Hand-over note: visit to three contract fabricators, pipe and frame welding

All three want a six-axis arc welding robot arm on its own pedestal. They weld small batches and can't spare anyone to program each joint, so the arm must carry a 3D camera as well as the torch and wire feeder. We expect to sell 300 a year.

What they need:
- Reach 1455 mm from the first axis to the wrist centre. Payload 10 kg at the flange, with its centre of mass up to 80 mm ahead of the flange and 50 mm off its axis.
- At least 150°/s on the first three axes and 600°/s at the flange. The base turns ±150° and the flange ±180°, with all cables attached.
- The wire tip repeats within ±0.1 mm.
- The torch hoses must not catch on fixtures. They need a clear way of 32 mm wherever they are enclosed.
- Spatter, grinding dust and splashes: IP54. The camera's glass must be covered during welding.
- Arm, pedestal and welding gear together: 310 kg at most, for their forklift and floor.
- The pedestal covers at most 520 x 520 mm of floor and takes M20 anchors. The arm's mounting face stands 560 to 720 mm up.

What it must fit:
- Existing stands with four M16 threads on a 260 mm square.
- Torch mounts made for a flange with a 45 H7 bore, six M4 threads on a 56 mm circle and a 4 mm dowel.
- A water-cooled torch, 350 A at 50 % duty; a 4.5 kg feeder; a camera of about 1 kg. All are bought.
- A separate control cabinet with 200 V servo drives, 3 kW in all.

Cost: 14,000 euro to build, without cabinet, torch, feeder and camera. Above that they will buy a plain arm and bolt a camera on themselves.

**Design reasoning**

**1. What the joints must carry**

I estimate 24 kg for the lower arm, 22 for the elbow with its drives, 9 for the forearm and 3 for the wrist. The worst static case is the arm stretched level with 10 kg on it.

- Shoulder (J2): 24×0.30 + 22×0.82 + 9×1.11 + 3×1.34 + 10×1.46 + feeder 4.5×0.50 = 56 kg m, or 550 N m.
- Elbow (J3): 22×0.20 + 9×0.49 + 3×0.72 + 10×0.84 = 19.4 kg m, or 190 N m.
- Wrist bend (J5): the payload sits √(180² + 50²) = 187 mm from the axis, so 18.3 N m, plus 1.5 for the wrist.
- Flange (J6): 98 N × 0.05 m = 4.9 N m.

**2. Where the reach comes from**

The shoulder stands 170 forward of the first axis, the lower arm is 615 long, and the wrist centre lies 640 ahead of the elbow axis and 200 above it. 170 + 615 + √(640² + 200²) = 1455 mm.

The lower arm stands on one side of the turret. A two-sided yoke would have to pass outside the shoulder motor, which lies on the axis and is 175 long.

**3. Keeping the torch hoses off the fixtures**

Hoses outside the wrist would wrap round the forearm as the flange turns. So they run straight from a feeder behind the elbow through J4, between two forearm prongs and through the flange. The rubber bushes leave 37 mm and the torch plate 36; the inlet of the bought torch mount, where the hoses end, is 32.

That rules out a motor on the flange axis. A hollow reducer there fails too: the J4 unit, with a 48 bore, is 142 across, and the wrist is 94 high. J6 is therefore driven from the forearm by two belts, a bevel pair and a hollow spur gear: 56/20 × 60/20 × 68/12 = 47.6 to 1. 

**4. Motors and reducers, axis by axis**

All six axis motors are bought 200 V servos with brakes and absolute encoders.

| Axis | Needs, N m | Rated, N m | Motor × ratio, before losses |
|---|---|---|---|
| J1 | acceleration | 490 | 6.4 × 121 = 774 |
| J2 | 550 | 600 | 6.4 × 121 = 774 |
| J3 | 190 | 230 | 2.4 × 121 = 290 |
| J4 | about 20 | 35 | 0.64 × 80 = 51 |
| J5 | 19.8 | 22 | 0.32 × 100 = 32 |
| J6 | 4.9 | 11 | 0.32 × 47.6 = 15 |

J1 to J3 use cycloidal reducers, whose main bearings carry the arm, so the castings need no large bearing seats. J4 and J5 use strain-wave units, which are light and have little play. At J1 the stretched arm has 24×0.47² + 22×0.99² + 9×1.28² + 3×1.51² + 10×1.63² + 4.5×0.67² = 77 kg m², about 80 with the turret. It is swung by 1225 N m peak: 15 rad/s², or full speed in 0.2 s.

The J4 motor has to lie beside the torch hoses. Gears of 45 and 72 teeth, module 1, put it 58.5 mm off the axis.

**5. Taking play out of the flange drive**

The contact tip ends about 46 mm off the flange axis, so 3 minutes of arc there is 0.04 mm at the wire. An eccentric cartridge closes the spur mesh and shims close the bevel mesh. Fixed bores would leave the machining tolerances of housing and gears in the mesh. A thin bearing in the second prong supports the wrist. It is bonded in last, where the reducer has already set the wrist's position.

**6. Iron below, aluminium above**

Base, turret and lower arm are ductile iron, which is more than twice as stiff as aluminium. Each kilo at the elbow costs 0.82 × 9.81 = 8 N m at the shoulder, so elbow, forearm and wrist are A356.

At 300 a year and this cost aim, all are sand cast, with 1.5 to 2° of draft and cores for the closed rooms. Dies would not pay back, and milling from solid can't reach the closed rooms. Machining is kept to seats, joint faces, pockets, bores and threads.

**7. Stopping a runaway axis**

J1 to J3 have hard stops, 1.4° past the limit at J1 and 2° at J2 and J3: a 42CrMo4 pin meets a urethane sleeve on a hardened post. At J2, 1500 N m peak at 116 mm gives 12.9 kN. With a 25.5 mm lever the 20 mm pin sees 420 MPa and stays elastic. A full-speed crash bends it at about 39 kN if its steel yields at 750 MPa, and it is renewed.

**8. A pedestal for the crash**

40 kN × 0.116 m = 4.6 kN m at the shoulder. The arm reacts as if its mass sat 1 m out, so up to 4.6 kN also acts 1.09 m above the floor. Together that is about 10 kN m.

A 250 × 8 square tube sees at most 23 MPa, at a corner. It is chosen for stiffness and is cheap stock. It stands between a 460 mm floor plate and a 400 mm top plate. The top plate is faced from 25 to 22 after welding and stress relief, so the arm stands on a flat face.

**9. Cables that turn with the arm**

The motor harness rises through a 44 bore tube in J1, with half a coil in the base to take the turn. Free loops pass J3 and J4. The welding cable is 70 mm², for 350 × √0.5 = 248 A. It runs outside with gas, water and control lines, and a 1600 mm loop follows J1. The camera's own servo swings a folded aluminium shield over its glass.

**Making**
- Castings: sand cast, milled, painted.
- Flat steel plates, standoff, shield: laser cut, bent where needed. Pedestal tube: sawn.
- Bearing clamp plate, torch plate, camera bracket, bearing seat: milled from 6061 aluminium.
- Shafts, tubes, pins, flange: turned, with fits ground where they matter.
- Spur gears: hobbed. Of these only the small J6 pinion is case-hardened.
- Bought: motors, reducers, bearings, seals, belts, pulleys, bevel pair, connectors, welding gear, camera.

**Assembly and service**
1. Screw the J1 reducer under the turret, lower both onto the base and screw the carrier from below.
2. Fit the J2 reducer, the two large motors and the lower arm.
3. Build the elbow on the bench and fit it, then the forearm.
4. Set the wrist between the prongs, screw it to the J5 reducer, close the J6 meshes, bond the support bearing, fit belts and motors.
5. Lay the harness from the turret both ways, fill the grease and close the covers.
6. Lift the wired arm onto the pedestal's two dowels and bolt it. Add feeder, camera, torch and outside cables.
7. Set the zeros with a gauge blade in the notches.

Belts are tensioned in slots under the forearm covers. Back-up cells come out with the rear plate.

**Check against the brief**
- Reach: met, 1455 mm.
- Payload 10 kg at the stated offset: to be tested. Every axis holds it on estimated masses, but J2 has only 9 % in hand and J5 11 %, before cables, so the arm must be weighed.
- Speed: met, 169°/s on J1 to J3 and 743°/s at the flange. J5 also turns the J6 motor 8.4 times per turn. With both at full speed it would need 6200 rpm of its 6000, so the controller must then cap the flange at 715°/s. 600°/s holds even then.
- Travel: met at the joints, ±167° and ±210°. That all cables follow it, and for how long, is to be tested.
- ±0.1 mm: to be tested. The J6 pinion's flanks stay as hobbed, which is the weak spot.
- Hose way: met, 36 mm through the arm and just 32 mm at the torch mount's inlet.
- IP54: to be tested. Joints have lip seals or O-rings, and covers have gaskets.
- Glass covered: met, by the shield. Shut, it lies 121 x 59 mm over three panes that span 98 x 22 mm.
- Mass: met by estimate, 275 kg.
- Floor and height: met, 460 mm square and 640 mm. The floor plate takes M20 anchors.
- Foot and flange patterns: met at the foot, on the bare flange and with the camera on. The torch plate then covers the flange, so its front repeats the 45 H7 bore, the six M4 threads and the dowel. With a pilot and a screw circle of its own it would turn the fabricators' mounts away. The pattern is turned 30° to clear the plate's own six screws, and the controller's tool data take up that turn. The bore takes pilots up to 6 mm long.
- Torch, feeder and camera: met, each has its own mount; the 70 mm² cable carries the current to the feeder, and two water-cooled hoses carry 175 A each from there.
- 200 V: met. 3 kW: met only if the controller caps the drives' total there. That cap must be set in the cabinet before release. The nameplates add up to 5.15 kW, and uncapped J1 alone would take 1225 N m × 2.95 rad/s = 3.6 kW at the end of its ramp. The cap leaves the speeds: lifting the stretched arm with J2 and J3 both at 150°/s takes (550 + 190) N m × 2.62 rad/s = 1.9 kW before losses. How much longer the ramps get is to be tested.
- Cost: not costed, so the 14,000 euro isn't shown. Castings, reducers, motors and assembly must be priced at 300 a year before the design is released. Sand castings and the stock-tube pedestal serve it.

design.py (build123d, millimetres) builds the pieces and their assembly, and ends with product, the parts list, where each made piece names the folder of its shop programs. Its other words: bodies: what moves as one, the first standing still; joins: how the copies of a body hold; joints: a tree, each at 0 in the pose drawn; couples: gears, screws, belts and cables; order: each copy with the way it comes from, and how far; show: about six seconds of the product at work; stands: false if it is held, hung or bolted down; mounted: what a wall, door or bench holds; yearly: how many are made in a year; spec: the ratings, loads, sizes and flows of such a product; drives: what moves each axis; tools: tool points with their payload; harnesses: wires and cables with their ends, holds and runs, cut to length; tolerances: datums, sizes and fits that matter, by piece. Part 1 of 5:

FILE: design.py
"""Six-axis hollow-wrist arc welding robot, 1455 reach, 10 kg, on its pedestal, with feeder, torch and 3D camera.
Each link is drawn in its own frame: x forward, y to the robot's left, z up, the origin on the axis that turns it."""
import math
from bisect import bisect
from collections import namedtuple
from dataclasses import dataclass, replace
from functools import cache
from itertools import accumulate

from build123d import *


# ---------------------------------------------------------------- axes
SHOULDER_X, SHOULDER_Z, LOWER_ARM, ELBOW_Z, WRIST_X, FLANGE_X = 170, 450, 615, 200, 640, 100
POSE = dict(J1=-1, J2=26, J3=-7.5, J4=-76, J5=60, J6=24)
LIMITS = dict(J1=(-167, 167), J2=(-90, 155), J3=(-150, 80), J4=(-190, 190), J5=(-105, 130), J6=(-210, 210))  # J3 against the lower arm; with J2 the forearm goes from 240 above the horizontal to 235 below

X, Y, Z = Vector(1, 0, 0), Vector(0, 1, 0), Vector(0, 0, 1)
CUT, MIDDLE = Mode.SUBTRACT, [(0, 0)]
SIDE = Plane.XZ  # sketches in x and z; its normal is -y
PITCH = {3: 0.5, 4: 0.7, 5: 0.8, 6: 1, 8: 1.25, 10: 1.5, 12: 1.75, 16: 2}
TAP_DRILL = {3: 2.5, 4: 3.3, 5: 4.2, 6: 5, 8: 6.8, 10: 8.5, 12: 10.2, 16: 14}
CLEARANCE = {3: 3.4, 4: 4.5, 5: 5.5, 6: 6.6, 8: 9, 10: 11, 16: 18}
HEAD = {3: 5.5, 4: 7, 5: 8.5, 6: 10, 8: 13, 10: 16, 16: 24}
COUNTERBORE = {3: 6, 4: 8, 5: 10, 6: 11, 8: 15, 10: 18, 16: 34}
HEX_KEY = {3: 2.5, 4: 3, 5: 4, 6: 5, 8: 6, 10: 8, 16: 14}
DRAFT = 1.5  # of cast walls
LEAD_IN = 0.5
EDGE_BREAK = 0.4  # on cut edges that a hand meets; round the milled faces of castings it is cut but not drawn
SPIGOT_PLAY, PILOT_PLAY = 0.04, 0.1  # come off the spigot, and off the pilot of a large reducer
BEARING_PRESS, BEARING_PLAY = 0.01, 0.02  # a pressed ring, a sliding or bonded ring
CLAMP_GAP = 0.3  # stays open beside a clamped ring, so that the narrowest ring is still squeezed
KEYS = {8: (3, 1.2), 10: (3, 1.2), 14: (5, 2), 19: (6, 2.5), 22: (6, 2.5)}  # parallel keys by shaft: width, height above the shaft
KEY_L, KEY_PLAY = 10, 0.2  # of a pulley's key; over the back of a key
NOTCH = (20, 5, 2.5)  # length, width, depth: at the zero of an axis a gauge blade enters the notches of both its links
GASKET_T, GASKET_GAP = 1, 0.8  # as cut, and as squeezed


def seat(origin, normal, x=X):
    return Plane(origin=origin, x_dir=x, z_dir=normal)


def polar(r, angle, centre=(0, 0)):
    return (centre[0] + r * math.cos(math.radians(angle)), centre[1] + r * math.sin(math.radians(angle)))


def ring(pcd, count, start=0):
    return [polar(pcd / 2, start + 360 * k / count) for k in range(count)]


def grid(a, b, centre=(0, 0)):
    return [(centre[0] + i * a / 2, centre[1] + j * b / 2) for i, j in ((-1, -1), (1, -1), (1, 1), (-1, 1))]


def swung(plane, angle):
    return Plane(plane.location * Rot(0, 0, angle))


def flipped(plane):
    return seat(plane.origin, -plane.z_dir, plane.x_dir)


@dataclass(frozen=True, eq=False)
class Bolts:
    """A set of screws. plane is the tapped face and looks toward the heads; grip is from there to under the head; through is the thickness of a wall that is tapped right through; fine is a pitch other than the coarse one."""
    plane: Plane
    points: list
    m: int
    length: int
    grip: float
    through: float = 0
    fine: float = 0

    def on(self, plane):
        return replace(self, plane=Plane(plane.location * self.plane.location))

    @property
    def pitch(self):
        return self.fine or PITCH[self.m]

    @property
    def tap_drill(self):
        return self.m - self.fine if self.fine else TAP_DRILL[self.m]

    @property
    def thread(self):
        return self.through or math.ceil(self.length - self.grip + 2 * self.pitch)

    @property
    def drilled(self):
        return self.through or math.ceil(self.thread + 2.5 * self.pitch)


def grease_port(plane, points=MIDDLE):
    """For taper plugs DIN 906 M10 x 1."""
    return Bolts(plane, points, 10, 9, 0, fine=1)


# ---------------------------------------------------------------- bought drives
Servo = namedtuple("Servo", "frame length pilot pilot_h pcd m flange shaft shaft_l socket")
SERVO_130 = Servo(130, 175, 110, 5, 145, 8, 12, 22, 50, 26)
SERVO_80 = Servo(80, 130, 70, 3, 90, 6, 8, 19, 35, 18)
SERVO_60 = Servo(60, 92, 50, 3, 70, 5, 7, 14, 30, 10)
SERVO_40 = Servo(40, 96, 30, 2.5, 46, 4, 6, 8, 25, 13)
Cycloid = namedtuple("Cycloid", "od flange pilot deep out_z out_d bore crank_r spur_d wheel_d offset")
J1_UNIT = Cycloid(222, 24, 182, 14, 46, 160, 54, 60, 46, 150, 100)
J2_UNIT = Cycloid(190, 22, 156, 14, 43, 136, 42, 44, 48, 0, 0)  # input gear 32 teeth of module 1.25: a rim of 4.7 over its keyway
J3_UNIT = Cycloid(134, 18, 108, 12, 34, 94, 32, 35, 28, 88, 60)
Wave = namedtuple("Wave", "od flange pilot out_z out_d body")
J4_UNIT = Wave(142, 10, 112, 26, 96, 34)
J5_UNIT = Wave(78, 8, 60, 13, 46, 15)
J4_BORE, J4_INPUT_D, J4_INPUT_Z = 48, 64, -41
GEAR_SCREW, HEAD_POCKET_D, HEAD_GAP = Bolts(Plane.XY, MIDDLE, 6, 16, 5), 22, 3  # it holds an input gear on its motor; its head turns in a pocket, so far from the floor
O_RING, FACE_RINGS = 2, {J1_UNIT: 68, J2_UNIT: 50, J3_UNIT: 44, J4_UNIT: 58}  # cord; bores of the rings in the output faces, inside the screws
MOTOR_RING, MOTOR_RING_STEP = 1.5, (2, 1.2)  # cord round a motor's pilot; width and depth of its step
# A hard stop is a tough pin that meets a urethane sleeve on a hardened post, OVERRUN degrees past the limit; both stand deep in reamed bosses.
# Peak drive torque leaves the pin elastic. A crash at full speed bends it (1000 N m at J1 and J2, 510 at J3), which takes the energy at under 40 kN; it is then renewed.
BUFFER_D, BUFFER_H, OVERRUN, STOP_BOSS = 30, 16, 2, 44
Pin = namedtuple("Pin", "d length depth under")  # under: by how much its hole is reamed under size
STOP_PINS, STOP_POST = dict(J1=Pin(20, 76, 36, 0.03), J2=Pin(20, 64, 32, 0.03), J3=Pin(16, 51, 26, 0.03)), Pin(20, 50, 34, 0.03)
TOOL_DOWEL, FOOT_DOWEL, CROSS_PIN = Pin(4, 12, 7, 0.01), Pin(12, 36, 18, 0.01), Pin(3, 18, 18, 0)
PIN_OVER, PIN_SLIP = 0.012, 0.03  # m6 pins; a hole that slips over one is reamed so much over size


def servo_bolts(motor, plane, length, through=0):
    return Bolts(flipped(Plane.XY), ring(motor.pcd, 4 if motor.frame > 40 else 2, 45), motor.m, length, motor.flange, through).on(plane)


def head_pocket(motor):
    """Its depth from the motor's face."""
    return motor.shaft_l + GEAR_SCREW.grip + GEAR_SCREW.m + HEAD_GAP


def stop_gap(joint, radius):
    return OVERRUN + 2 * math.degrees(math.asin((BUFFER_D + STOP_PINS[joint].d) / 4 / radius))


# ---------------------------------------------------------------- pedestal
COLUMN, COLUMN_WALL, COLUMN_R = 250, 8, 16
PEDESTAL_H = 640
PLATE, PLATE_T, PLATE_CLIP, PLATE_VENT = 400, 20, 22, 120
TOP_PLATE_STOCK, TOP_PLATE_T = 25, 22  # as cut, and as faced flat within 0.1 once the pedestal is welded and stress relieved
TOP_VENT, TOP_ISLAND = 50, 120  # the middle stays as rolled, inside the hollow foot
TIE_RODS = Bolts(Plane.XY.offset(-TOP_PLATE_T), ring(90, 2), 6, 0, TOP_PLATE_STOCK)  # they hold the pedestal down on the mill
FLOOR_PLATE, ANCHOR_SQUARE, ANCHOR_D = 460, 390, 22
PEDESTAL_EYES = Bolts(Plane.XY, grid(344, 344), 12, 20, 0, TOP_PLATE_T)  # for eyebolts
COLUMN_H = PEDESTAL_H - PLATE_T - TOP_PLATE_T

# ---------------------------------------------------------------- base
FOOT, FOOT_T, BASE_R, BASE_H, BASE_BACK = 300, 20, 148, 165, -255
BOX_L, BOX_H, BOX_FLOOR_L, TUNNEL_W, TUNNEL_H, BASE_WALL = 55, 120, 75, 200, 112, 9
TURRET_Z, WELL_R = BASE_H + 2, 137
J1_SEAT = seat((0, 0, TURRET_Z), -Z)
DECK_Z, DECK_T, DECK_RECESS = TURRET_Z - J1_UNIT.out_z, 16, 3
DECK_TOP, DECK_UNDER = Plane.XY.offset(DECK_Z + DECK_RECESS), seat((0, 0, DECK_Z - DECK_T), -Z)
WASHER_T, SPOT_FACE = 3, 1
FOOT_BOLTS = Bolts(Plane.XY, grid(260, 260), 16, 40, FOOT_T - SPOT_FACE + WASHER_T, TOP_PLATE_T)
J1_CASE_BOLTS = Bolts(Plane.XY, ring(204, 12), 8, 35, J1_UNIT.flange)
J1_OUT_BOLTS = Bolts(Plane.XY.offset(J1_UNIT.out_z), ring(130, 9), 10, 30, DECK_T)
J1_STOP_R = 124
J1_POST = [(-J1_STOP_R, 0)]
FOOT_DOWELS = [(-95, -135), (-95, 135)]
DOWEL_SLOT = (FOOT_DOWEL.d + PIN_SLIP, FOOT_DOWEL.d + 2, 5)  # the foot has a round hole for one dowel, and this slot along their line for the other
SIDE_RIB = (-47, -35)  # x of a rib on each side of the drum
BASE_EYES = Bolts(Plane.XY.offset(BOX_H - SPOT_FACE), [(-228, -124), (-228, 124)], 12, 18, 0)  # with a third on the turret, for the eyebolts that lift the folded arm
Tube = namedtuple("Tube", "od bore length seat seat_l collar collar_t nose")  # from its seal's end: od, then a larger seat that is pressed in up to a collar
J1_TUBE, TUBE_PRESS = Tube(50, 44, 124, 52, 16, 56, 3, 0), 0.05
J1_TUBE_TOP = DECK_UNDER.offset(J1_TUBE.collar_t - J1_TUBE.length)
BACK_FACE = seat((BASE_BACK, 0, 62), -X, -Y)
WINDOW, CONNECTOR_PLATE, CONNECTOR_T = (240, 72), (280, 104), 6
CONNECTOR_BOLTS = Bolts(BACK_FACE, grid(260, 88) + [(-25, -44), (-25, 44)], 5, 12, CONNECTOR_T + GASKET_GAP)
CONNECTOR_SEAT = BACK_FACE.offset(GASKET_GAP)
Socket = namedtuple("Socket", "at flange cut holes")
POWER_SOCKET = Socket(-58, (43, 93), (35, 65), (32, 83))  # heavy-duty bulkhead housing, size 10 B
ENCODER_SOCKET = Socket(8, (43, 80), (35, 52), (32, 70))  # size 6 B
SOCKETS = (POWER_SOCKET, ENCODER_SOCKET)
SOCKET_BOLTS = Bolts(Plane.XY.offset(CONNECTOR_T), [p for s in SOCKETS for p in grid(*s.holes, (s.at, 0))], 4, 10, 5, CONNECTOR_T)
BOARD, BOARD_T, BOARD_HOLES, BOARD_AT, BOARD_LIFT = (66, 66), 1.6, (58, 58), 80, 8
CELL_X, CELL_Y, HOLDER_PEGS = -26, (3, -15), [(2.75, 6), (49.25, -6)]  # two AA holders
BOARD_BOLTS = Bolts(flipped(Plane.XY), grid(*BOARD_HOLES, (BOARD_AT, 0)), 3, 14, BOARD_LIFT + BOARD_T, CONNECTOR_T)
EARTH_WASHERS = (1.2, 1)  # serrated, plain
EARTH_BOLT = Bolts(flipped(Plane.XY), [(-102, -15)], 5, 8, sum(EARTH_WASHERS), CONNECTOR_T)
BASE_EARTH = Bolts(BACK_FACE.offset(-36), [(-104, -14)], 5, 8, sum(EARTH_WASHERS))  # on a bare, milled boss that faces the window
CLIP_POST, CLIP_PAD, DECK_PAD, PAD_H = 40, 20, 176, 2
BASE_TOOLING = Bolts(Plane.XY.offset(DECK_Z - DECK_T), ring(224, 4, 45), 6, 0, DECK_T + DECK_RECESS)  # they hold the casting on the mill, and are plugged
DRAINS = [Bolts(seat((*polar(WELL_R - 3, a), DECK_TOP.origin.Z + 1.5), (*polar(1, a), 0), Z), MIDDLE, 6, 0, 11) for a in (150, 210)]  # from the reducer well to the outside
BASE_CLIP = Bolts(DECK_UNDER, [(-40, -102)], 6, 50, CLIP_POST + 2)

# ---------------------------------------------------------------- turret
TURRET_R, TURRET_TOP, HOOD_TOP, HOOD_R, HOOD_BACK, TURRET_WALL = 146, 218, 322, 52, -22, 8
RING_R, RING_Y, WING_Y = 105, (-15, 35), 106
J2_SEAT = seat((SHOULDER_X, RING_Y[0], SHOULDER_Z), -Y)
J1_MOTOR_ANGLE, J1_MOTOR_Z = 135, 250
J1_MOTOR = seat((*polar(J1_UNIT.offset, J1_MOTOR_ANGLE), J1_MOTOR_Z), -Z, (*polar(1, J1_MOTOR_ANGLE + 90), 0))
J2_MOTOR = seat((SHOULDER_X, RING_Y[1], SHOULDER_Z), -Y, -X)
J1_PAD, J2_PAD = (-68, 68, -68, 68), (-68, 68, -88, 68)
J1_MOTOR_BOLTS, J2_MOTOR_BOLTS = servo_bolts(SERVO_130, J1_MOTOR, 25), servo_bolts(SERVO_130, J2_MOTOR, 25)
J2_CASE_BOLTS = Bolts(Plane.XY, ring(174, 16, 11.25), 8, 35, J2_UNIT.flange)
J2_OUT_BOLTS = Bolts(Plane.XY.offset(J2_UNIT.out_z), ring(108, 12, 15), 10, 30, 17)
J1_ROOM, J2_ROOM = (172, 40), (146, 25)  # grease rooms: diameter, depth
J1_ROOF = TURRET_TOP - TURRET_Z - J1_ROOM[1]
J1_SEAL, J1_PINION_HOLE, J2_PINION_HOLE = (50, 62, 7), (56, 61), 44
J2_STOP_R, J2_STOP_ANGLE = 116, -75
J2_POST = [polar(J2_STOP_R, J2_STOP_ANGLE)]
TURRET_EYE = Bolts(Plane.XY.offset(SHOULDER_Z + RING_R + 6), [(SHOULDER_X, 4)], 12, 18, 0)
COLUMN_SIDE = [(30, 172), (146, 172), (186, 240, 200), (272, 402, 60), (272, 450), (68, 450), (52, 330, 200)]
COLUMN_FRONT = [(RING_Y[0] - 10, 160), (52, 160), (96, 225, 80), (WING_Y + 4, 376, 22), (RING_Y[1] - 6, 456), (RING_Y[0] - 10, 456)]
COLUMN_ROOM = [(52, 228, 8), (166, 228, 8), (220, 328, 8), (64, 328, 8)]
WING_ROOM = [(72, 310, 8), (206, 310, 8), (234, 362, 8), (76, 362, 8)]
DRESS_T, DRESS_PAD = 6, (-112, -28, -104, -37)
DRESS_SEAT = Plane.XY.offset(TURRET_TOP + 2)
DRESS_BOLTS = Bolts(DRESS_SEAT, [(-100, -47), (-42, -92), (-88, -92)], 6, 12, DRESS_T)
HOOD_CLIP = Bolts(Plane.XY.offset(HOOD_TOP - SPOT_FACE), [(4, -20)], 6, 50, CLIP_POST + 2, TURRET_WALL - SPOT_FACE)
TOOLING_HOLES = Bolts(Plane.XY.offset(TURRET_Z), [(20, 118), (-44, -113)], 6, 0, TURRET_TOP - TURRET_Z)
J2_GREASE = grease_port(flipped(J2_MOTOR), [(0, 72)])  # each grease room has an inlet and an outlet
RIM_PORTS = [*(grease_port(seat((*polar(TURRET_R - 0.6, a), TURRET_Z + 25), (*polar(1, a), 0), Z)) for a in (70, 195)),
             grease_port(seat((SHOULDER_X - RING_R, RING_Y[0] + 20, SHOULDER_Z), -X, Z))]

# ---------------------------------------------------------------- lower arm: z, outer y, inner y, half width
ARM_ROWS = [(-6, -89, -53, 95), (30, -96, -53, 93), (75, -108, -53, 84), (125, -128, -55, 69), (175, -150, -72, 60), (235, -160, -93, 56),
            (320, -162, -104, 54), (400, -162, -107, 54), (470, -157, -104, 55), (530, -142, -90, 58), (580, -122, -76, 60), (618, -109, -75, 61)]
ARM_WALL, ARM_FULL = 7, 5
J2_HUB, J3_HUB = (99, -50, -92), (65, -72, -112)  # radius, inner y, outer y
J2_WEB_Y, J3_WEB_Y, NECK_Y = -76, -93, (-44, 22)
J2_ON_ARM, J3_ON_ARM = seat((0, RING_Y[0], 0), -Y), seat((0, NECK_Y[0], LOWER_ARM), -Y)
J3_CASE_BOLTS = Bolts(Plane.XY, ring(122, 12, 15), 6, 30, J3_UNIT.flange)
J3_OUT_BOLTS = Bolts(Plane.XY.offset(J3_UNIT.out_z), ring(72, 9, 10), 8, 25, 14)
J3_STOP_R, J3_STOP_ANGLE, J3_TUBE, J3_SEAL = 84, 20, Tube(30, 27, 115, 31, 32, 36, 3, 0), (30, 37, 4)
J2_PINS = [polar(J2_STOP_R, J2_STOP_ANGLE + q + way * stop_gap("J2", J2_STOP_R)) for q, way in zip(LIMITS["J2"], (-1, 1))]
J3_PINS = [polar(J3_STOP_R, J3_STOP_ANGLE - q - way * stop_gap("J3", J3_STOP_R)) for q, way in zip(LIMITS["J3"], (-1, 1))]
J2_HUB_FACE, J3_HUB_FACE = seat((0, J2_HUB[1], 0), -Y), seat((0, J3_HUB[1], LOWER_ARM), -Y)
GUARD_T, GUARD_POST = 6, 20
GUARD_BOLTS = Bolts(SIDE.offset(-J2_WEB_Y - SPOT_FACE), [(0, -28), (-26, 81)], 6, 35, GUARD_POST + GUARD_T)
GUARD_SEAT = GUARD_BOLTS.plane.offset(GUARD_POST)
ARM_CLIPS = Bolts(SIDE.offset(168), [(22, 225), (-14, 415)], 6, 12, 2, 18)
RECESS_CLIP = Bolts(SIDE.offset(125), [(19, 508)], 6, 12, 2)  # where the motor conduit comes out of the arm

# ---------------------------------------------------------------- elbow: x, y0, y1, z0, z1, fullness above and below, widest line
ELBOW_ROWS = [(66, -120, 62, 118, 256, (3.6, 6), 176), (112, -125, 66, 114, 266, (3.6, 6), 176), (170, -127, 74, 113, 277, (3.8, 6), 180), (225, -122, 81, 114, 282, (4, 5), 188),
              (262, -105, 83, 116, 284, (3, 3), 196), (290, -86, 83, 117, 283, (2.1, 2.1), 200), (303, -82, 82, 118, 282, (2, 2), 200)]
ELBOW_SEAM, ELBOW_FRONT, ELBOW_WALL, ELBOW_COVER_WALL, COVER_WALL = 112, ELBOW_ROWS[-1][0], 7, 6, 4
BULKHEAD, GEAR_ROOM_END = (167, 179), 262
NECK_SIDE = [(-70, -125, 69), (262, 128), (200, 150), (124, 150), (124, 108, 6), (-92, 108, 20), (-92, 20, 40)]
J3_SEAT = seat((0, NECK_Y[0], 0), -Y)
J3_MOTOR_ANGLE = 120
J3_MOTOR = seat(SIDE.offset(-NECK_Y[1]).from_local_coords(polar(J3_UNIT.offset, J3_MOTOR_ANGLE)), -Y, SIDE.from_local_coords(polar(1, J3_MOTOR_ANGLE - 90)))
J3_MOTOR_BOLTS = servo_bolts(SERVO_80, J3_MOTOR, 20)
J3_ROOM, J3_PINION_HOLE = (102, 34), (36, 47)
J3_POST, J3_ZERO_PAD = [polar(J3_STOP_R, J3_STOP_ANGLE)], [(0, 74)]
J3_GREASE = grease_port(seat((0, NECK_Y[1], 0), Y), [(10, 38), (-40, 18)])
SIDE_CLIP = Bolts(seat((197, 96, 215), Y), MIDDLE, 6, 12, 2)
J4_SEAT, J4_RIM = seat((282, 0, ELBOW_Z), X, -Y), seat((ELBOW_FRONT, 0, ELBOW_Z), X, -Y)
J4_TEETH, J4_MODULE, J4_GEAR_W = (45, 72), 1, 12
J4_MOTOR = seat((BULKHEAD[0], -J4_MODULE * sum(J4_TEETH) / 2, ELBOW_Z), X, -Z)
J4_PAD, J4_PAD_H = (-96, 32, -30, 30), 1  # so low that the bulkhead feeds it
J4_MOTOR_BOLTS = servo_bolts(SERVO_60, J4_MOTOR, 16, BULKHEAD[1] - BULKHEAD[0])
J4_CASE_BOLTS = Bolts(Plane.XY, ring(130, 12), 5, 20, J4_UNIT.flange)
J4_OUT_BOLTS = Bolts(Plane.XY.offset(J4_UNIT.out_z), ring(80, 8, 22.5), 6, 30, 20)
J4_GEAR_BOLTS = Bolts(flipped(Plane.XY.offset(J4_INPUT_Z)), ring(56, 6, 30), 3, 16, J4_GEAR_W - 2)
J4_PINION = dict(hub=30, start=5, teeth_from=63, end=77, screw=18, hollow=22)  # from the motor's face
J4_TUBE, J4_SEAL, J4_RIM_BORE = Tube(45, 40, 182, 46, 20, 50, 2, 19), (45, 52, 4), 148
ELBOW_COVER_BOLTS = Bolts(seat((ELBOW_SEAM, 0, 0), -X, -Y), [(104, 134), (78, 243), (-22, 243), (-46, 134)], 4, 30, 22)
ELBOW_RIB, ELBOW_RIB_ANGLES, ELBOW_COVER_POST = 11, (-45, 55, 125, 225), 24  # each screw goes through a post of the cover into a rib in a corner of the housing
ELBOW_GROMMET, ELBOW_GROMMET_D, GROMMET_H, GROMMET_FACE = seat((140, 74, 166), Y), 20, 10, 32
FEEDER_SEAT, FEEDER_PLATE_T = Plane.XY.offset(112), 6
FEEDER_SEAT_BOLTS = Bolts(FEEDER_SEAT, grid(100, 40, (-15, -11)), 6, 16, FEEDER_PLATE_T)
FEEDER_FOOT = FEEDER_SEAT.offset(FEEDER_PLATE_T)
FEEDER_BOLTS = Bolts(flipped(FEEDER_FOOT), grid(56, 76, (-192, 4)), 6, 16, FEEDER_PLATE_T)  # from below
TOP_PAD, TOP_PAD_Z = (172, 238, -84, 24), 284
STANDOFF = dict(x=205, y=-31, span=46, height=82, foot=28, width=20, t=6, r=6)
STANDOFF_BOLTS = Bolts(seat((STANDOFF["x"], STANDOFF["y"], TOP_PAD_Z), Z, Y), [(-42, 0), (42, 0)], 5, 12, STANDOFF["t"])
SIDE_PLUGS = grease_port(SIDE.offset(104), [(250, 176), (250, 212)])  # grease in and out of the J4 gears
SPARE_HOLES = Bolts(Plane.XY.offset(260), [(152, -96), (198, -96)], 5, 7, 0)  # for the user's fittings
GREASE_WAYS = dict(zip([*RIM_PORTS, J2_GREASE, J3_GREASE, SIDE_PLUGS], (62, 62, 34, 31, 34, 18)))  # drilled on into the rooms
TORCH_ENTRY, TORCH_ENTRY_D = seat((ELBOW_ROWS[0][0], 0, ELBOW_Z), -X, Y), 37
LINER = dict(bore=TORCH_ENTRY_D + 10, od=51, collar=54, collar_t=3, spigot=5, start=73, ring=49, groove=49.6, groove_w=2)  # it shuts the torch cable's way off from the motor room
J4_SEAL_DEPTH = LINER["spigot"] + 0.5 + J4_SEAL[2]

# ---------------------------------------------------------------- forearm: x, z0, z1, y0, y1, fullness of the thick and the thin side
FOREARM_ROWS = [(305, -80, 80, -80, 80, 2, 2), (325, -79, 81, -82, 80, 2.1, 2.2), (355, -66, 85, -95, 83, 2.6, 3.6), (390, -54, 89, -110, 87, 3.2, 6),
                (450, -49, 90, -118, 88, 3.8, 7), (535, -47, 85, -113, 88, 4.2, 8), (590, -47, 66, -106, 88, 4.6, 8), (687, -47, 47, -99, 88, 5.5, 9)]
THIN_COVER_ROWS = [(356, -24, 80), (395, -26, 84), (450, -27, 85), (510, -29, 83), (580, -36, 64), (684, -45, 45)]  # x, z0, z1
THIN_COVER_H = 22
ROOT_X, ROOT_FACE, FORK_R = FOREARM_ROWS[0][0], 328, 47
THICK_SEAM, THIN_SEAM, THICK_FLOOR, THIN_FLOOR, FORK_Y = -70, 67, -58, 52, (-49, 58.5)
BRIDGE_X, BRIDGE_Z, MOTOR_BOX = (372, 548), 24, (379, 541, 30, 76)
J4_ON_FOREARM = seat((J4_SEAT.origin.X, 0, 0), X, -Y)
J5_SEAT = seat((WRIST_X, THICK_FLOOR, 0), Y)
J5_CASE_BOLTS = Bolts(flipped(Plane.XY), ring(70, 8, 22.5), 3, 16, J5_UNIT.flange, FORK_Y[0] - THICK_FLOOR)
J5_OUT_BOLTS = Bolts(Plane.XY.offset(J5_UNIT.out_z), ring(25, 6), 5, 20, 12)  # reached through the trunnion's bore
BELT_PITCH, BELT_W, PULLEY_W = 3, 9, 12.5  # 3GT
J5_BELT, J6_BELT_A, J6_BELT_B = (24, 30, 120), (20, 56, 81), (20, 60, 160)  # teeth of driver, driven pulley and belt
J5_BELT_Y, J6_BELT_A_Y, J6_BELT_B_Y = -80, 62.75, 75.25
MOTOR_Z, IDLER_Z = 52, 46


def pulley_r(teeth):
    return teeth * BELT_PITCH / (2 * math.pi)


def belt_span(belt):
    """The distance of the axes at which the belt is taut."""
    r1, r2 = pulley_r(belt[0]), pulley_r(belt[1])
    free = belt[2] * BELT_PITCH - math.pi * (r1 + r2)
    return (free + math.sqrt(free ** 2 - 8 * (r2 - r1) ** 2)) / 4


def behind(axis, belt, z):
    return (axis[0] - math.sqrt(belt_span(belt) ** 2 - (z - axis[1]) ** 2), z)


WRIST_AXIS = (WRIST_X, 0)
J5_MOTOR_AXIS, IDLER_AXIS = behind(WRIST_AXIS, J5_BELT, MOTOR_Z), behind(WRIST_AXIS, J6_BELT_B, IDLER_Z)
J6_MOTOR_AXIS = behind(IDLER_AXIS, J6_BELT_A, MOTOR_Z)
J5_MOTOR = seat((J5_MOTOR_AXIS[0], THICK_FLOOR, MOTOR_Z), -Y, -X)
J6_MOTOR = seat((J6_MOTOR_AXIS[0], THIN_FLOOR, MOTOR_Z), Y, X)
IDLER_SEAT = seat((IDLER_AXIS[0], THIN_FLOOR, IDLER_Z), Y)
MOTOR_PLATE_T, BELT_TRAVEL = 4, 3
MOTOR_PLATE_BOLTS = Bolts(Plane.XY, [(-15, 34), (15, 34), (0, 45)], 4, 12, MOTOR_PLATE_T, 9)
WRIST_MOTOR_BOLTS = servo_bolts(SERVO_40, Plane.XY, 10, MOTOR_PLATE_T)
IDLER = dict(t=4, body=27, length=16, hole=30)
IDLER_FLANGE = [(-17, -17, 14), (17, -17, 14), (27, 30, 8), (9, 41, 8), (-9, 41, 8), (-27, 30, 8)]
IDLER_BOLTS = Bolts(Plane.XY, [polar(34, a) for a in (60, 90, 120)], 4, 12, IDLER["t"], 9)  # clear of the pulleys and belts
THICK_POCKET = [(380, -22, 9), (625, -22), (625, 28), (560, 28, 9), (539, 50, 9), (539, 77, 7), (420, 77, 9), (380, 50, 9)]
THIN_POCKET = (376, 499, -3, 77, 7)
ACCESS_D, ACCESS = 13, [p for p in J4_OUT_BOLTS.points if -p[1] > BRIDGE_Z]  # plugged holes through the bridge, for the two screws behind it
THICK_COVER_BOLTS = Bolts(SIDE.offset(-THICK_SEAM), [(405, -28), (500, -28), (592, -28), (590, 46), (549, 62), (370, 36)], 4, 25, 17)
THIN_COVER_BOLTS = Bolts(flipped(SIDE.offset(-THIN_SEAM)), [(395, 17), (490, 17), (580, 26), (668, 28), (668, -28), (600, -48), (530, -66), (368, -30)], 4, 25, 17)
FOREARM_GROMMET, FOREARM_GROMMET_D = seat((470, -32, 86), Z), 24
FOREARM_CLIPS = Bolts(Plane.XY.offset(105), [(420, 0)], 6, 35, GUARD_POST + 4)  # two clips with a spacer between them
COIL_CLIP = Bolts(SIDE.offset(-THICK_FLOOR), [(445, 10)], 6, 30, GUARD_POST + 2, FORK_Y[0] - THICK_FLOOR)  # it keeps the spare length of the wrist motors' leads off the belt
LOOP_CLIP = Bolts(seat((485, 53, -36), -Z), MIDDLE, 6, 12, 2)
SUPPORT_BEARING = (50, 65, 7)
FORK_CORNER, ROOT_Y, FORK_MILLED = 8, 51, 566  # from there on, both inner faces of the fork are milled

# ---------------------------------------------------------------- wrist
WRIST_Y, WRIST_H, WRIST_CORNER, CHEEK_R, CHEEK_Y, WRIST_BODY_X = (-47, 53), 94, 16, 30, (-33, 19), (58, 86)
J5_ON_WRIST = seat((0, THICK_FLOOR, 0), Y)
WRIST_FRONT = seat((WRIST_BODY_X[1], 0, 0), X, Y)
J6_BEARING, J6_BORE, FLANGE_D, J6_RING_X = (60, 76, 8), 45, 65, 80
# J6 is 47.6 to 1. Its spur mesh is closed by the eccentric cartridge and its bevel mesh by two shims, to under 3 minutes of arc at the flange in all.
J6_TEETH, J6_MODULE, J6_SHIFT, J6_GEAR_X, J6_BACKLASH = (12, 68), 1, 0.4, (69, 79), 0.01
BEVEL_TEETH, BEVEL_MODULE, BEVEL_BACKLASH, BEVEL_SHIM, CROSS_PIN_X = (16, 16), 1.5, 0.01, (10, 13, 0.5), 17.5
BEARING_608, BEARING_6900, BEARING_3000, NEEDLE_BEARING = (8, 22, 7), (10, 22, 6), (10, 26, 12), (10, 14, 10)
PINION_Y = J6_MODULE * sum(J6_TEETH) / 2
PINION_AXIS = seat((0, PINION_Y, 0), X, Y)
PINION_SHAFT = (9, 68, 79.5)  # its rear end, and the ends of its teeth
CARTRIDGE = dict(start=21, head=28, shoulder=31, d=18, end=67.5, throw=0.3, bore=11, flat=7.5, flat_x=(44, 56))
CARTRIDGE_AXIS, NEEDLE_X = seat((0, PINION_Y, CARTRIDGE["throw"]), X, Y), CARTRIDGE["end"] - NEEDLE_BEARING[2]
PINION_BORES = [(CARTRIDGE["head"], CARTRIDGE["shoulder"]), (CARTRIDGE["d"], 80.5)]  # diameter, x of its end
FRONT_SEAL, REAR_SEAL, GEAR_ROOM_D, GEAR_ROOM_X = (65, 73, 4), (50, 58, 4), 71, 68
CLAMP_T, CLAMP_SEAT = 10, WRIST_FRONT.offset(CLAMP_GAP)
CLAMP_RECESS = J6_RING_X + J6_BEARING[2] - CLAMP_SEAT.origin.X  # the bearing's outer ring centres the plate
CLAMP_BOLTS = Bolts(Plane.XY.offset(-CLAMP_GAP), grid(74, 74), 5, 16, 4.5 + CLAMP_GAP)
FLANGE_BOLTS = Bolts(Plane.XY.offset(J6_RING_X - FLANGE_X), ring(53, 6, 30), 3, 20, 14, J6_RING_X - J6_GEAR_X[0])
TOOL_BOLTS, FLANGE_DOWEL = Bolts(Plane.XY, ring(56, 6), 4, 12, 5), [polar(28, 45)]  # tool face of hollow-wrist welders: bore 45 H7, six M4 and a dowel of 4
TRUNNION_SEAT = seat((0, 57, 0), Y)
TRUNNION = dict(length=11.5, spigot=35, spigot_l=2)
TRUNNION_BOLTS = Bolts(Plane.XY, [polar(21, a) for a in (60, 120, 240, 300)], 3, 12, 6.5)
MESH_SCREWS = Bolts(TRUNNION_SEAT, [(sum(CARTRIDGE["flat_x"]) / 2, v - CARTRIDGE["throw"]) for v in (-3.5, 3.5)], 4, 8, 0, 10)  # set against each other on its flat, they turn the cartridge and lock it
WRIST_PORTS = [Bolts(seat((x, y, side * z), Z * side), MIDDLE, 6, 6, 0, wall) for side in (1, -1) for x, y, z, wall in ((6, 38, 30, 16), (74, 0, 46, 11))]  # grease in and out of the bevel room and the spur room
PORT_FACE = 9

# ---------------------------------------------------------------- zero notches, each from its closed end along x
J6_ZERO = 75
ZEROS = {"base": dict(J1=seat((WELL_R - 6, 0, BASE_H), Z)),
         "turret": dict(J1=seat((WELL_R + 1, 0, TURRET_Z), -Z), J2=seat((SHOULDER_X + RING_R - 8, RING_Y[0], SHOULDER_Z), -Y)),
         "lower arm": dict(J2=seat((J2_HUB[0] - 8, J2_HUB[1], 0), Y), J3=seat((0, J3_HUB[1], LOWER_ARM + J3_HUB[0] - 8), Y, Z)),
         "elbow": dict(J3=seat((0, NECK_Y[0], J3_UNIT.od / 2 + 2), -Y, Z), J4=seat((ELBOW_FRONT - 9, 0, ELBOW_ROWS[-1][4]), Z)),
         "forearm": dict(J4=seat((ROOT_X + 9, 0, FOREARM_ROWS[0][2]), Z, -X), J5=seat((WRIST_X, FORK_Y[0] - 8, FORK_R - 1), Z, Y)),
         "wrist": dict(J5=seat((0, WRIST_Y[0] + 8, CHEEK_R - 0.5), Z, -Y)),
         "clamp plate": dict(J6=seat((*polar(40, J6_ZERO), CLAMP_T), Z, (*polar(1, J6_ZERO), 0))),
         "flange": dict(J6=seat((*polar(FLANGE_D / 2 - 4, J6_ZERO), 0), Z, (*polar(1, J6_ZERO), 0)))}

# ---------------------------------------------------------------- torch and camera, from the tool flange
TOOL_FACE = seat((0, 0, 0), X, Y)
TORCH_PLATE_T, TOOL_SPIGOT, TOOL_PLAY, MOUNT_BORE_L, MOUNT_DOWEL = 10, 3, 0.02, 6, [polar(28, 75)]  # for the torch mount the plate repeats the flange's pattern, turned 30 degrees to clear its own screws
MOUNT_BOLTS = Bolts(Plane.XY.offset(TORCH_PLATE_T), ring(56, 6, 30), 4, 12, 5, TORCH_PLATE_T)
NECK_START, NECK_BEND, NECK_ANGLE, NECK_R, NECK_D, NECK_END, NOZZLE_L = 158, 300, 22, 100, 19, 42, 82
CAMERA_Y, CAMERA_Z, CAMERA_X = (-66, 48), (-132, -76), (86, 172)
BRACKET_Y, BRACKET_Z, BRACKET_END, BRACKET_FOOT = (-34, -10), (-54, -42), 138, 100
BRACKET_HEEL = (30, -62)  # x and z
BRACKET_SEAT = seat((TORCH_PLATE_T, sum(BRACKET_Y) / 2, (BRACKET_HEEL[1] + BRACKET_Z[1]) / 2), -X, Y)
BRACKET_BOLTS, BRACKET_DOWELS = Bolts(BRACKET_SEAT, grid(13, 9)[::2], 4, 16, 5.5), grid(13, 9)[1::2]
CAMERA_BOLTS = Bolts(seat((0, sum(BRACKET_Y) / 2, CAMERA_Z[1]), Z), [(109, 0), (128, 0)], 5, 35, 28)
CAMERA_DOWELS = [(118.5, -7), (118.5, 7)]
SHIELD = dict(t=1.5, r=1.5, heel=9, flap=50, width=121, ear=21, ear_end=45, lip=8, axis=12, open=150)
SHUTTER_AXIS, SHUTTER_BARREL, SHUTTER_HUB = seat((CAMERA_X[1] - 4, sum(CAMERA_Y) / 2, CAMERA_Z[0] - 8), Y, Z), 17, (14, 7)
SHIELD_BOLTS = [Bolts(seat((0, side * (SHIELD["width"] / 2 - SHIELD["t"]), SHIELD["axis"]), Y * side), [(-4, 0), (4, 0)], 3, 6, SHIELD["t"]) for side in (-1, 1)]

# ---------------------------------------------------------------- cable clips: bundle diameters and the screws that carry them
SLEEVE_D, DRESS_D, J2_CONDUIT_D, BRANCH_D, J4_CONDUIT_D, WRIST_BUNDLE_D = 29, 26, 17, 15, 11, 10
FEEDER_BUNDLE_D = ARM_CONDUIT_D = 24
TRUNK_D = SIDE_CONDUIT_D = 21
ON_DRESS_PLATE = DRESS_SEAT.offset(DRESS_T)
TRUNK_CLIP = Bolts(DRESS_SEAT, [(-77, -47)], 6, 60, DRESS_T + CLIP_POST + 2)
PEDESTAL_CLIP = Bolts(flipped(Plane.XY.offset(-TOP_PLATE_T)), [(-150, 0)], 6, 12, 2)
TURRET_CLIPS = Bolts(ON_DRESS_PLATE, [(-34, -117), (-40, -202)], 6, 8, 2, DRESS_T)
GUARD_CLIP = Bolts(GUARD_SEAT.offset(GUARD_T), [(26, 84)], 6, 8, 2, GUARD_T)
FEEDER_CLIP = Bolts(FEEDER_FOOT, [(-250, -50)], 6, 8, 2, FEEDER_PLATE_T)
STANDOFF_CLIP = Bolts(STANDOFF_BOLTS.plane.offset(STANDOFF["height"]), MIDDLE, 6, 8, 2, STANDOFF["t"])


# ================================================================ features
def rod(plane, d, z0, z1, at=MIDDLE, mode=Mode.ADD):
    with Locations(*[plane.location * Pos(u, v, (z0 + z1) / 2) for u, v in at]):
        Cylinder(d / 2, abs(z1 - z0), mode=mode)


def block(x0, x1, y0, y1, z0, z1, mode=Mode.ADD):
    with Locations(((x0 + x1) / 2, (y0 + y1) / 2, (z0 + z1) / 2)):
        Box(x1 - x0, y1 - y0, z1 - z0, mode=mode)


def outline(corners):
    """A sketch through corners (u, v) or (u, v, radius)."""
    if sum(a[0] * b[1] - a[1] * b[0] for a, b in zip(corners, corners[1:] + corners[:1])) < 0:
        corners = corners[::-1]
    with BuildSketch(mode=Mode.PRIVATE) as sketch:
        Polygon(*[c[:2] for c in corners], align=None)
        for c in corners:
            if len(c) > 2 and c[2]:
                fillet(sketch.vertices().sort_by_distance((c[0], c[1], 0))[0], c[2])
    return sketch.sketch


def oblong(u0, u1, v0, v1, r=0):
    return [(u0, v0, r), (u1, v0, r), (u1, v1, r), (u0, v1, r)]


def centred(a, b, r=0, at=(0, 0)):
    return oblong(at[0] - a / 2, at[0] + a / 2, at[1] - b / 2, at[1] + b / 2, r)


def clipped(size, clip):
    h, k = size / 2, size / 2 - clip
    return [(h, -k), (h, k), (k, h), (-k, h), (-h, k), (-h, -k), (-k, -h), (k, -h)]


def prism(plane, corners, z0, z1, mode=Mode.ADD, edge=0):
    """An outline extruded along the plane's normal, with both rims rounded by edge."""
    with BuildPart(mode=Mode.PRIVATE) as solid:
        extrude(plane.offset(z0) * outline(corners), amount=z1 - z0, dir=plane.z_dir)
        if edge:
            ends = solid.faces().sort_by(Axis(plane.origin, plane.z_dir))
            fillet(ends[0].edges() + ends[-1].edges(), edge)
    if mode != Mode.PRIVATE:
        add(solid.part, mode=mode)
    return solid.part


def turned(profile, plane=Plane.XY, mode=Mode.ADD, at=MIDDLE):
    """A profile of (radius, z) revolved about the plane's normal."""
    with BuildPart(mode=Mode.PRIVATE) as solid:
        revolve(Plane.XZ * outline(profile), Axis.Z)
    with Locations(*[plane.location * Pos(u, v) for u, v in at]):
        add(solid.part, mode=mode)


def drilled(plane, d, depth, at=MIDDLE):
    turned([(0, 0), (d / 2, 0), (d / 2, -depth), (0, -depth - 0.3 * d)], plane, CUT, at)


def reamed(plane, pin, at):
    """The drill goes on past the reamer."""
    rod(plane, pin.d - pin.under, -pin.depth - 0.5, 0, at, CUT)
    drilled(plane, pin.d - (0.2 if pin.d < 13 else 0.5), pin.depth + 1, at)


def bored(plane, d, depth, at=MIDDLE):
    """A flat-bottomed seat with a lead-in."""
    turned([(0, 0), (d / 2 + LEAD_IN, 0), (d / 2, -LEAD_IN), (d / 2, -depth), (0, -depth)], plane, CUT, at)


def bearing_bore(size, play=-BEARING_PRESS):
    return size[1] + play, size[2]


def zero_notches(link):
    length, width, depth = NOTCH
    for plane in ZEROS[link].values():
        prism(plane, oblong(0, length, -width / 2, width / 2, 2), -depth, 3, CUT)


def key_on(shaft, z0, z1):
    w, h = KEYS[shaft]
    block(0, shaft / 2 + h, -w / 2, w / 2, z0, z1)


def keyway(shaft, z0, z1):
    w, h = KEYS[shaft]
    block(0, shaft / 2 + h + KEY_PLAY, -w / 2, w / 2, z0, z1, CUT)


def key_plane(shaft, z):
    """The floor of a keyseat on +x."""
    w, h = KEYS[shaft]
    return seat((shaft / 2 + h - w, 0, z), X, Z)


def key_shape(plane, width, mode=Mode.ADD):
    with BuildSketch(mode=Mode.PRIVATE) as sketch:
        SlotOverall(KEY_L, width)
    extrude(plane * sketch.sketch, amount=width, dir=plane.z_dir, mode=mode)


def motor_seat(plane, motor, depth):
    rod(plane, motor.pilot, 0, depth, mode=CUT)
    rod(plane, motor.pilot + 2 * MOTOR_RING_STEP[0], 0, MOTOR_RING_STEP[1], mode=CUT)


def tapped(*sets):
    for b in sets:
        r = b.tap_drill / 2
        end = [(0, -b.through)] if b.through else [(r, -b.thread), (r, -b.drilled), (0, -b.drilled - 0.6 * r)]
        turned([(0, 0), (b.m / 2, 0), (b.m / 2, -b.thread), *end], b.plane, CUT, b.points)


def grease_ways(*ports):
    tapped(*ports)
    for port in ports:
        drilled(port.plane, port.tap_drill, GREASE_WAYS[port], port.points)


def cleared(b, sink=0):
    """Clearance holes, counterbored for sink above the heads' seat."""
    rod(b.plane, CLEARANCE[b.m], 0, b.grip, b.points, CUT)
    if sink:
        rod(b.plane, COUNTERBORE[b.m], b.grip, b.grip + sink, b.points, CUT)


def sleeve(bore, od, length):
    with BuildPart() as tube:
        turned(oblong(bore / 2, od / 2, 0, length))
    return tube.part


def gear_outline(teeth, module, shift=0, backlash=0.05):
    """Involute teeth of 20 degrees, one centred on +x."""
    pitch, alpha = teeth * module / 2, math.radians(20)
    base, root, tip = pitch * math.cos(alpha), pitch + (shift - 1.25) * module, pitch + (shift + 1) * module

    def half(r):
        a = math.acos(min(base / r, 1))
        return math.degrees((module * (math.pi / 2 + 2 * shift * math.tan(alpha)) - backlash) / (2 * pitch) + math.tan(alpha) - alpha - math.tan(a) + a)

    start = max(base, root)
    radii, edges = [start + (tip - start) * k for k in (0, 0.08, 0.25, 0.5, 0.75, 1)], []
    for k in range(teeth):
        a, step = 360 * k / teeth, 360 / teeth
        for way in (-1, 1):
            edges.append(Edge.make_spline([Vector(polar(r, a + way * half(r))) for r in radii]))
            if start > root:
                edges.append(Edge.make_line(polar(root, a + way * half(start)), polar(start, a + way * half(start))))
        edges.append(Edge.make_line(polar(tip, a - half(tip)), polar(tip, a + half(tip))))
        edges.append(Edge.make_line(polar(root, a + half(start)), polar(root, a + step - half(start))))
    return Face(Wire.combine(edges)[0])


# ================================================================ sculpted skins
def section(x, y0, y1, z0, z1, n, mid, slope, side, ridge=0):
    """The outline across X at x: y0 to y1 wide at height mid, z0 to z1 high. n: 2 an ellipse, 3 full, 6 nearly square; (above, below) if they differ. Both halves lean in from mid by slope, the draft; a flat top or bottom falls away from y = 0 by ridge."""
    y, half, edges = (y0 + y1) / 2, (y1 - y0) / 2, []
    for high, power in zip((z1 - mid, z0 - mid), n if isinstance(n, tuple) else (n, n)):
        if abs(high) < 1e-6:
            edges.append(Edge.make_line((x, y1, mid), (x, y0, mid)))
            continue
        lean = min(slope * abs(high), 0.6 * half)
        turns = [k * math.pi / 400 for k in range(401)]
        rise = [abs(math.sin(t)) ** (2 / power) if 0 < k < 400 else 0 for k, t in enumerate(turns)]
        fine = [Vector(x, y + (half - lean * r) * math.copysign(abs(math.cos(t)) ** (2 / power), math.cos(t)), mid + high * r) for t, r in zip(turns, rise)]
        fine = [p - Z * (math.copysign(ridge * p.Y, high) * r * min(power - 2, 1)) for p, r in zip(fine, rise)]
        run = [0, *accumulate((b - a).length for a, b in zip(fine, fine[1:]))]
        spots = [(bisect(run, s := run[-1] * k / 12) - 1, s) for k in range(1, 12)]
        points = [fine[0], *(fine[i] + (fine[i + 1] - fine[i]) * ((s - run[i]) / (run[i + 1] - run[i])) for i, s in spots), fine[-1]]
        ways = [Vector(0, -lean, way * high).normalized() * (run[-1] / 12) for way in (1, -1)]
        edges.append(Edge.make_spline(points, ways, parameters=list(range(13)), scale=False))
    return Wire([edges[side < 0], Edge.make_line((x, y0, mid), (x, y1, mid))] if side else edges)


def rounded(s, depth, how):
    """Rows that close the end s over depth: a "dome", a barrel about "y" or "z" (which narrows at its tip, for draft), or "flat" with an edge of that radius."""
    x, y0, y1, z0, z1, n, mid = s
    y, out = (y0 + y1) / 2, []
    for f in (0.12, 0.2, 0.3, 0.4, 0.5, 0.6, 0.7, 0.8, 0.87, 0.93, 0.97, 0.99, 1):
        fy, fz = {"dome": (f, f), "y": (1, f), "z": (f, 1 - (1 - f) ** 4 * 1.3), "flat": (1, 1)}[how]
        edge = abs(depth) * (1 - f) * (how == "flat")
        out.append((x + depth * (1 - math.sqrt(1 - f * f)), y + (y0 - y) * fy + edge, y + (y1 - y) * fy - edge, mid + (z0 - mid) * fz + edge, mid + (z1 - mid) * fz - edge, n, mid))
    return out


def even(rows):
    """Rows at even steps, on curves that pass through the given ones and never overshoot them: a loft through uneven sections bulges."""
    flat = [(*r[:5], *(r[5] if isinstance(r[5], tuple) else (r[5], r[5])), r[6]) for r in rows]
    steps = [math.hypot(b[0] - a[0], max(abs(v - u) for u, v in zip(a[1:5], b[1:5]))) for a, b in zip(flat, flat[1:])]
    rates = [[(v - u) / h for u, v in zip(a, b)] for a, b, h in zip(flat, flat[1:], steps)]
    slopes = [rates[0], *([2 * p * q / (p + q) if p * q > 0 else 0 for p, q in zip(a, b)] for a, b in zip(rates, rates[1:])), rates[-1]]
    out, count = [], min(max(round(sum(steps) / 15), 20), 40)
    for i in range(count):
        s, k = i * sum(steps) / (count - 1), 0
        while k < len(steps) - 1 and s > steps[k]:
            s, k = s - steps[k], k + 1
        t, h = s / steps[k], steps[k]
        r = [(1 + 2 * t) * (1 - t) ** 2 * a + t * (1 - t) ** 2 * h * p + t * t * (3 - 2 * t) * b + t * t * (t - 1) * h * q for a, b, p, q in zip(flat[k], flat[k + 1], slopes[k], slopes[k + 1])]
        out.append((*r[:5], (r[5], r[6]), r[7]))
    return out


def laid(rows, wall, start, end, past):
    rows = [(*r[:5], r[5] if len(r) > 5 else 2.5, r[6] if len(r) > 6 else (r[3] + r[4]) / 2) for r in rows]
    if wall:
        slope = lambda k, i: (rows[min(k + 1, len(rows) - 1)][i] - rows[max(k - 1, 0)][i]) / (rows[min(k + 1, len(rows) - 1)][0] - rows[max(k - 1, 0)][0])
        rows = [(r[0], *(r[i] + wall * math.hypot(1, slope(k, i)) * (1 if i % 2 else -1) for i in range(1, 5)), *r[5:]) for k, r in enumerate(rows)]
    for way, how in ((1, start), (-1, end)):
        first, rest = (rows[0], rows[1:]) if way > 0 else (rows[-1], rows[-2::-1])
        first = (first[0] + way * (wall if how else -past * bool(wall)), *first[1:])
        rows = ((rounded(first, way * max(how[0] - wall, 1), how[1]) if how else [first]) + rest)[::way]
    return even(rows)

def body(rows, wall=0.0, start=None, end=None, side=0, past=1.0, draft=1.5, at=Plane.XY, ridge=0):
    """A smooth solid along X through rows (x, y0, y1, z0, z1, n, mid); n and mid may be left off; mid = z0 (a flat bottom) is for solid bodies with square or dome ends only.
    start, end: (depth, "dome", "y", "z" or "flat") closes that end inside the first or last x, round or with an edge radius, and the next row lies further in than depth; None cuts it square and leaves it open.
    With wall: the room inside, which runs past an open end. side: 1 or -1 gives only what lies above or below mid; a room then reaches 1 past it, so that a half shell is the one less the other. at: where X, Y and Z lie."""
    rows = [(*r[:6], r[6] - side * bool(wall)) for r in laid(rows, wall, start, end, past)]
    near = [(rows[max(k - 1, 0)], rows[min(k + 1, len(rows) - 1)]) for k in range(len(rows))]
    steep = [min(math.hypot(1, max(abs(b[1] - a[1]), abs(b[2] - a[2])) / (b[0] - a[0])), 4) for a, b in near]
    return Solid.make_loft([at * section(*r, math.tan(math.radians(draft)) * s, side, math.tan(math.radians(ridge))) for r, s in zip(rows, steep)])


# ================================================================ castings; s is the machining stock on their seats
def lean(height):
    return height * math.tan(math.radians(DRAFT))


def drafted(x0, x1, y0, y1, r, z0, z1, mode=Mode.ADD, edge=0):
    """A block that narrows upward by the draft."""
    k = lean(z1 - z0)
    with BuildPart(mode=Mode.PRIVATE) as solid:
        loft([Plane.XY.offset(z0) * outline(oblong(x0, x1, y0, y1, r)), Plane.XY.offset(z1) * outline(oblong(x0 + k, x1 - k, y0 + k, y1 - k, r - k))], ruled=True)
        if edge:
            fillet(solid.faces().sort_by(Axis.Z)[-1].edges(), edge)
    add(solid.part, mode=mode)


def tapered(parting, shape, below, above, mode=Mode.ADD, edge=0, angle=DRAFT):
    """Corners or a sketch, drawn both ways from the parting with draft."""
    face = parting * (outline(shape) if isinstance(shape, list) else shape)
    with BuildPart(mode=Mode.PRIVATE) as solid:
        for height, way in ((below, -1), (above, 1)):
            if height:
                extrude(face, amount=height, dir=parting.z_dir * way, taper=angle)
                if edge:
                    fillet(solid.faces().sort_by(Axis(parting.origin, parting.z_dir * way))[-1].edges(), edge)
    if mode != Mode.PRIVATE:
        add(solid.part, mode=mode)
    return solid.part


def ridged(face, shape, depth, s):
    """A pad of a pattern that is parted at y = 0: there its stock is doubled, and it thins by the draft."""
    with BuildPart(mode=Mode.PRIVATE) as pad:
        extrude(face.offset(-depth) * shape, amount=depth + 2 * s, dir=face.z_dir)
        if s:
            tapered(seat((face.origin.X, 0, face.origin.Z), Y, face.z_dir), oblong(-depth - 10, 2 * s, -400, 400), 130, 130, Mode.INTERSECT)
    add(pad.part)


def bellied(x0, x1, y0, y1, r):
    """An oblong that is widest at y = 0, by the draft."""
    return outline([(x0 + lean(-y0), y0, r), (x1 - lean(-y0), y0, r), (x1, 0), (x1 - lean(y1), y1, r), (x0 + lean(y1), y1, r), (x0, 0)])


def disc(d):
    return Face(Wire.make_circle(d / 2))


def base_casting(s=0):
    half, inside, under = FOOT / 2, BASE_R - lean(BASE_H) - BASE_WALL, DECK_UNDER.origin.Z + PAD_H
    with BuildPart() as base:
        turned([(0, 4), (BASE_R + 14, 4), (BASE_R + 14, FOOT_T - 1), (BASE_R, FOOT_T + 0.5, 8), (BASE_R - 3, FOOT_T + 20), (0, FOOT_T + 20)])  # the drum blends into the foot
        block(-FOOT, half - 1.5, 1.5 - half, half - 1.5, 0, BASE_H, Mode.INTERSECT)
        drafted(BASE_BACK + 2, half, -half, half, 8, -s, FOOT_T, edge=2)
        turned([(0, 2), (BASE_R, 2), (BASE_R - lean(BASE_H), BASE_H + s), (0, BASE_H + s)])
        drafted(BASE_BACK - 7, BASE_BACK + BOX_L, 1 - half, half - 1, 12, -s, BOX_H, edge=5)  # connector box
        drafted(*SIDE_RIB, 1 - half, half - 1, 5, 2, TUNNEL_H)
        drafted(BASE_BACK + 20, -60, -TUNNEL_W / 2, TUNNEL_W / 2, 14, 2, TUNNEL_H, edge=8)  # cable tunnel
        turned([(0, TUNNEL_H - 4), (STOP_BOSS / 2 + 4, TUNNEL_H - 4), (STOP_BOSS / 2 + 2, BASE_H + s), (0, BASE_H + s)], at=J1_POST)  # the wall bulges round the buffer
        block(BASE_BACK - 20, BASE_BACK - s, -FOOT, FOOT, -10, BASE_H, CUT)
        turned([(0, DECK_TOP.origin.Z - PAD_H), (WELL_R, DECK_TOP.origin.Z - PAD_H), (WELL_R + 1, BASE_H + 10), (0, BASE_H + 10)], mode=CUT)  # reducer well
        turned([(0, -10), (inside + 3, -10), (inside, under, 8), (0, under)], mode=CUT)  # cable room
        prism(Plane.YZ, oblong(BASE_WALL + 3 - TUNNEL_W / 2, TUNNEL_W / 2 - BASE_WALL - 3, -30, TUNNEL_H - BASE_WALL - 3, 8), BASE_BACK + 30, -60, CUT)
        prism(Plane.YZ, oblong(-WINDOW[0] / 2 - 4, WINDOW[0] / 2 + 4, -30, BOX_H - BASE_WALL - 3, 8), BASE_BACK + 18, BASE_BACK + BOX_L - BASE_WALL - 2, CUT)
        prism(BACK_FACE, centred(*WINDOW, 6), -24, 10, CUT)
        block(BASE_BACK + 10, BASE_BACK + BOX_FLOOR_L, 10 - half, half - 10, -s, BASE_WALL)  # a floor where the box overhangs the pedestal
        for face in (DECK_TOP, DECK_UNDER):  # pads on both sides of the deck
            rod(face, DECK_PAD, -2 * PAD_H, s)
        rod(DECK_UNDER, CLIP_PAD, -2 * PAD_H, s, BASE_CLIP.points)
        rod(BASE_EARTH.plane, CLIP_PAD, -10, s, BASE_EARTH.points)
        rod(DECK_TOP, BUFFER_D, -2 * PAD_H, s, J1_POST)
        rod(DECK_TOP, STOP_BOSS, -STOP_POST.depth - 12, -2 * PAD_H, J1_POST)
        rod(BASE_EYES.plane, 28, -36, -4, BASE_EYES.points)
        rod(DECK_UNDER, J1_TUBE.seat - 2 * s, -30, 10, mode=CUT)
    return base.part
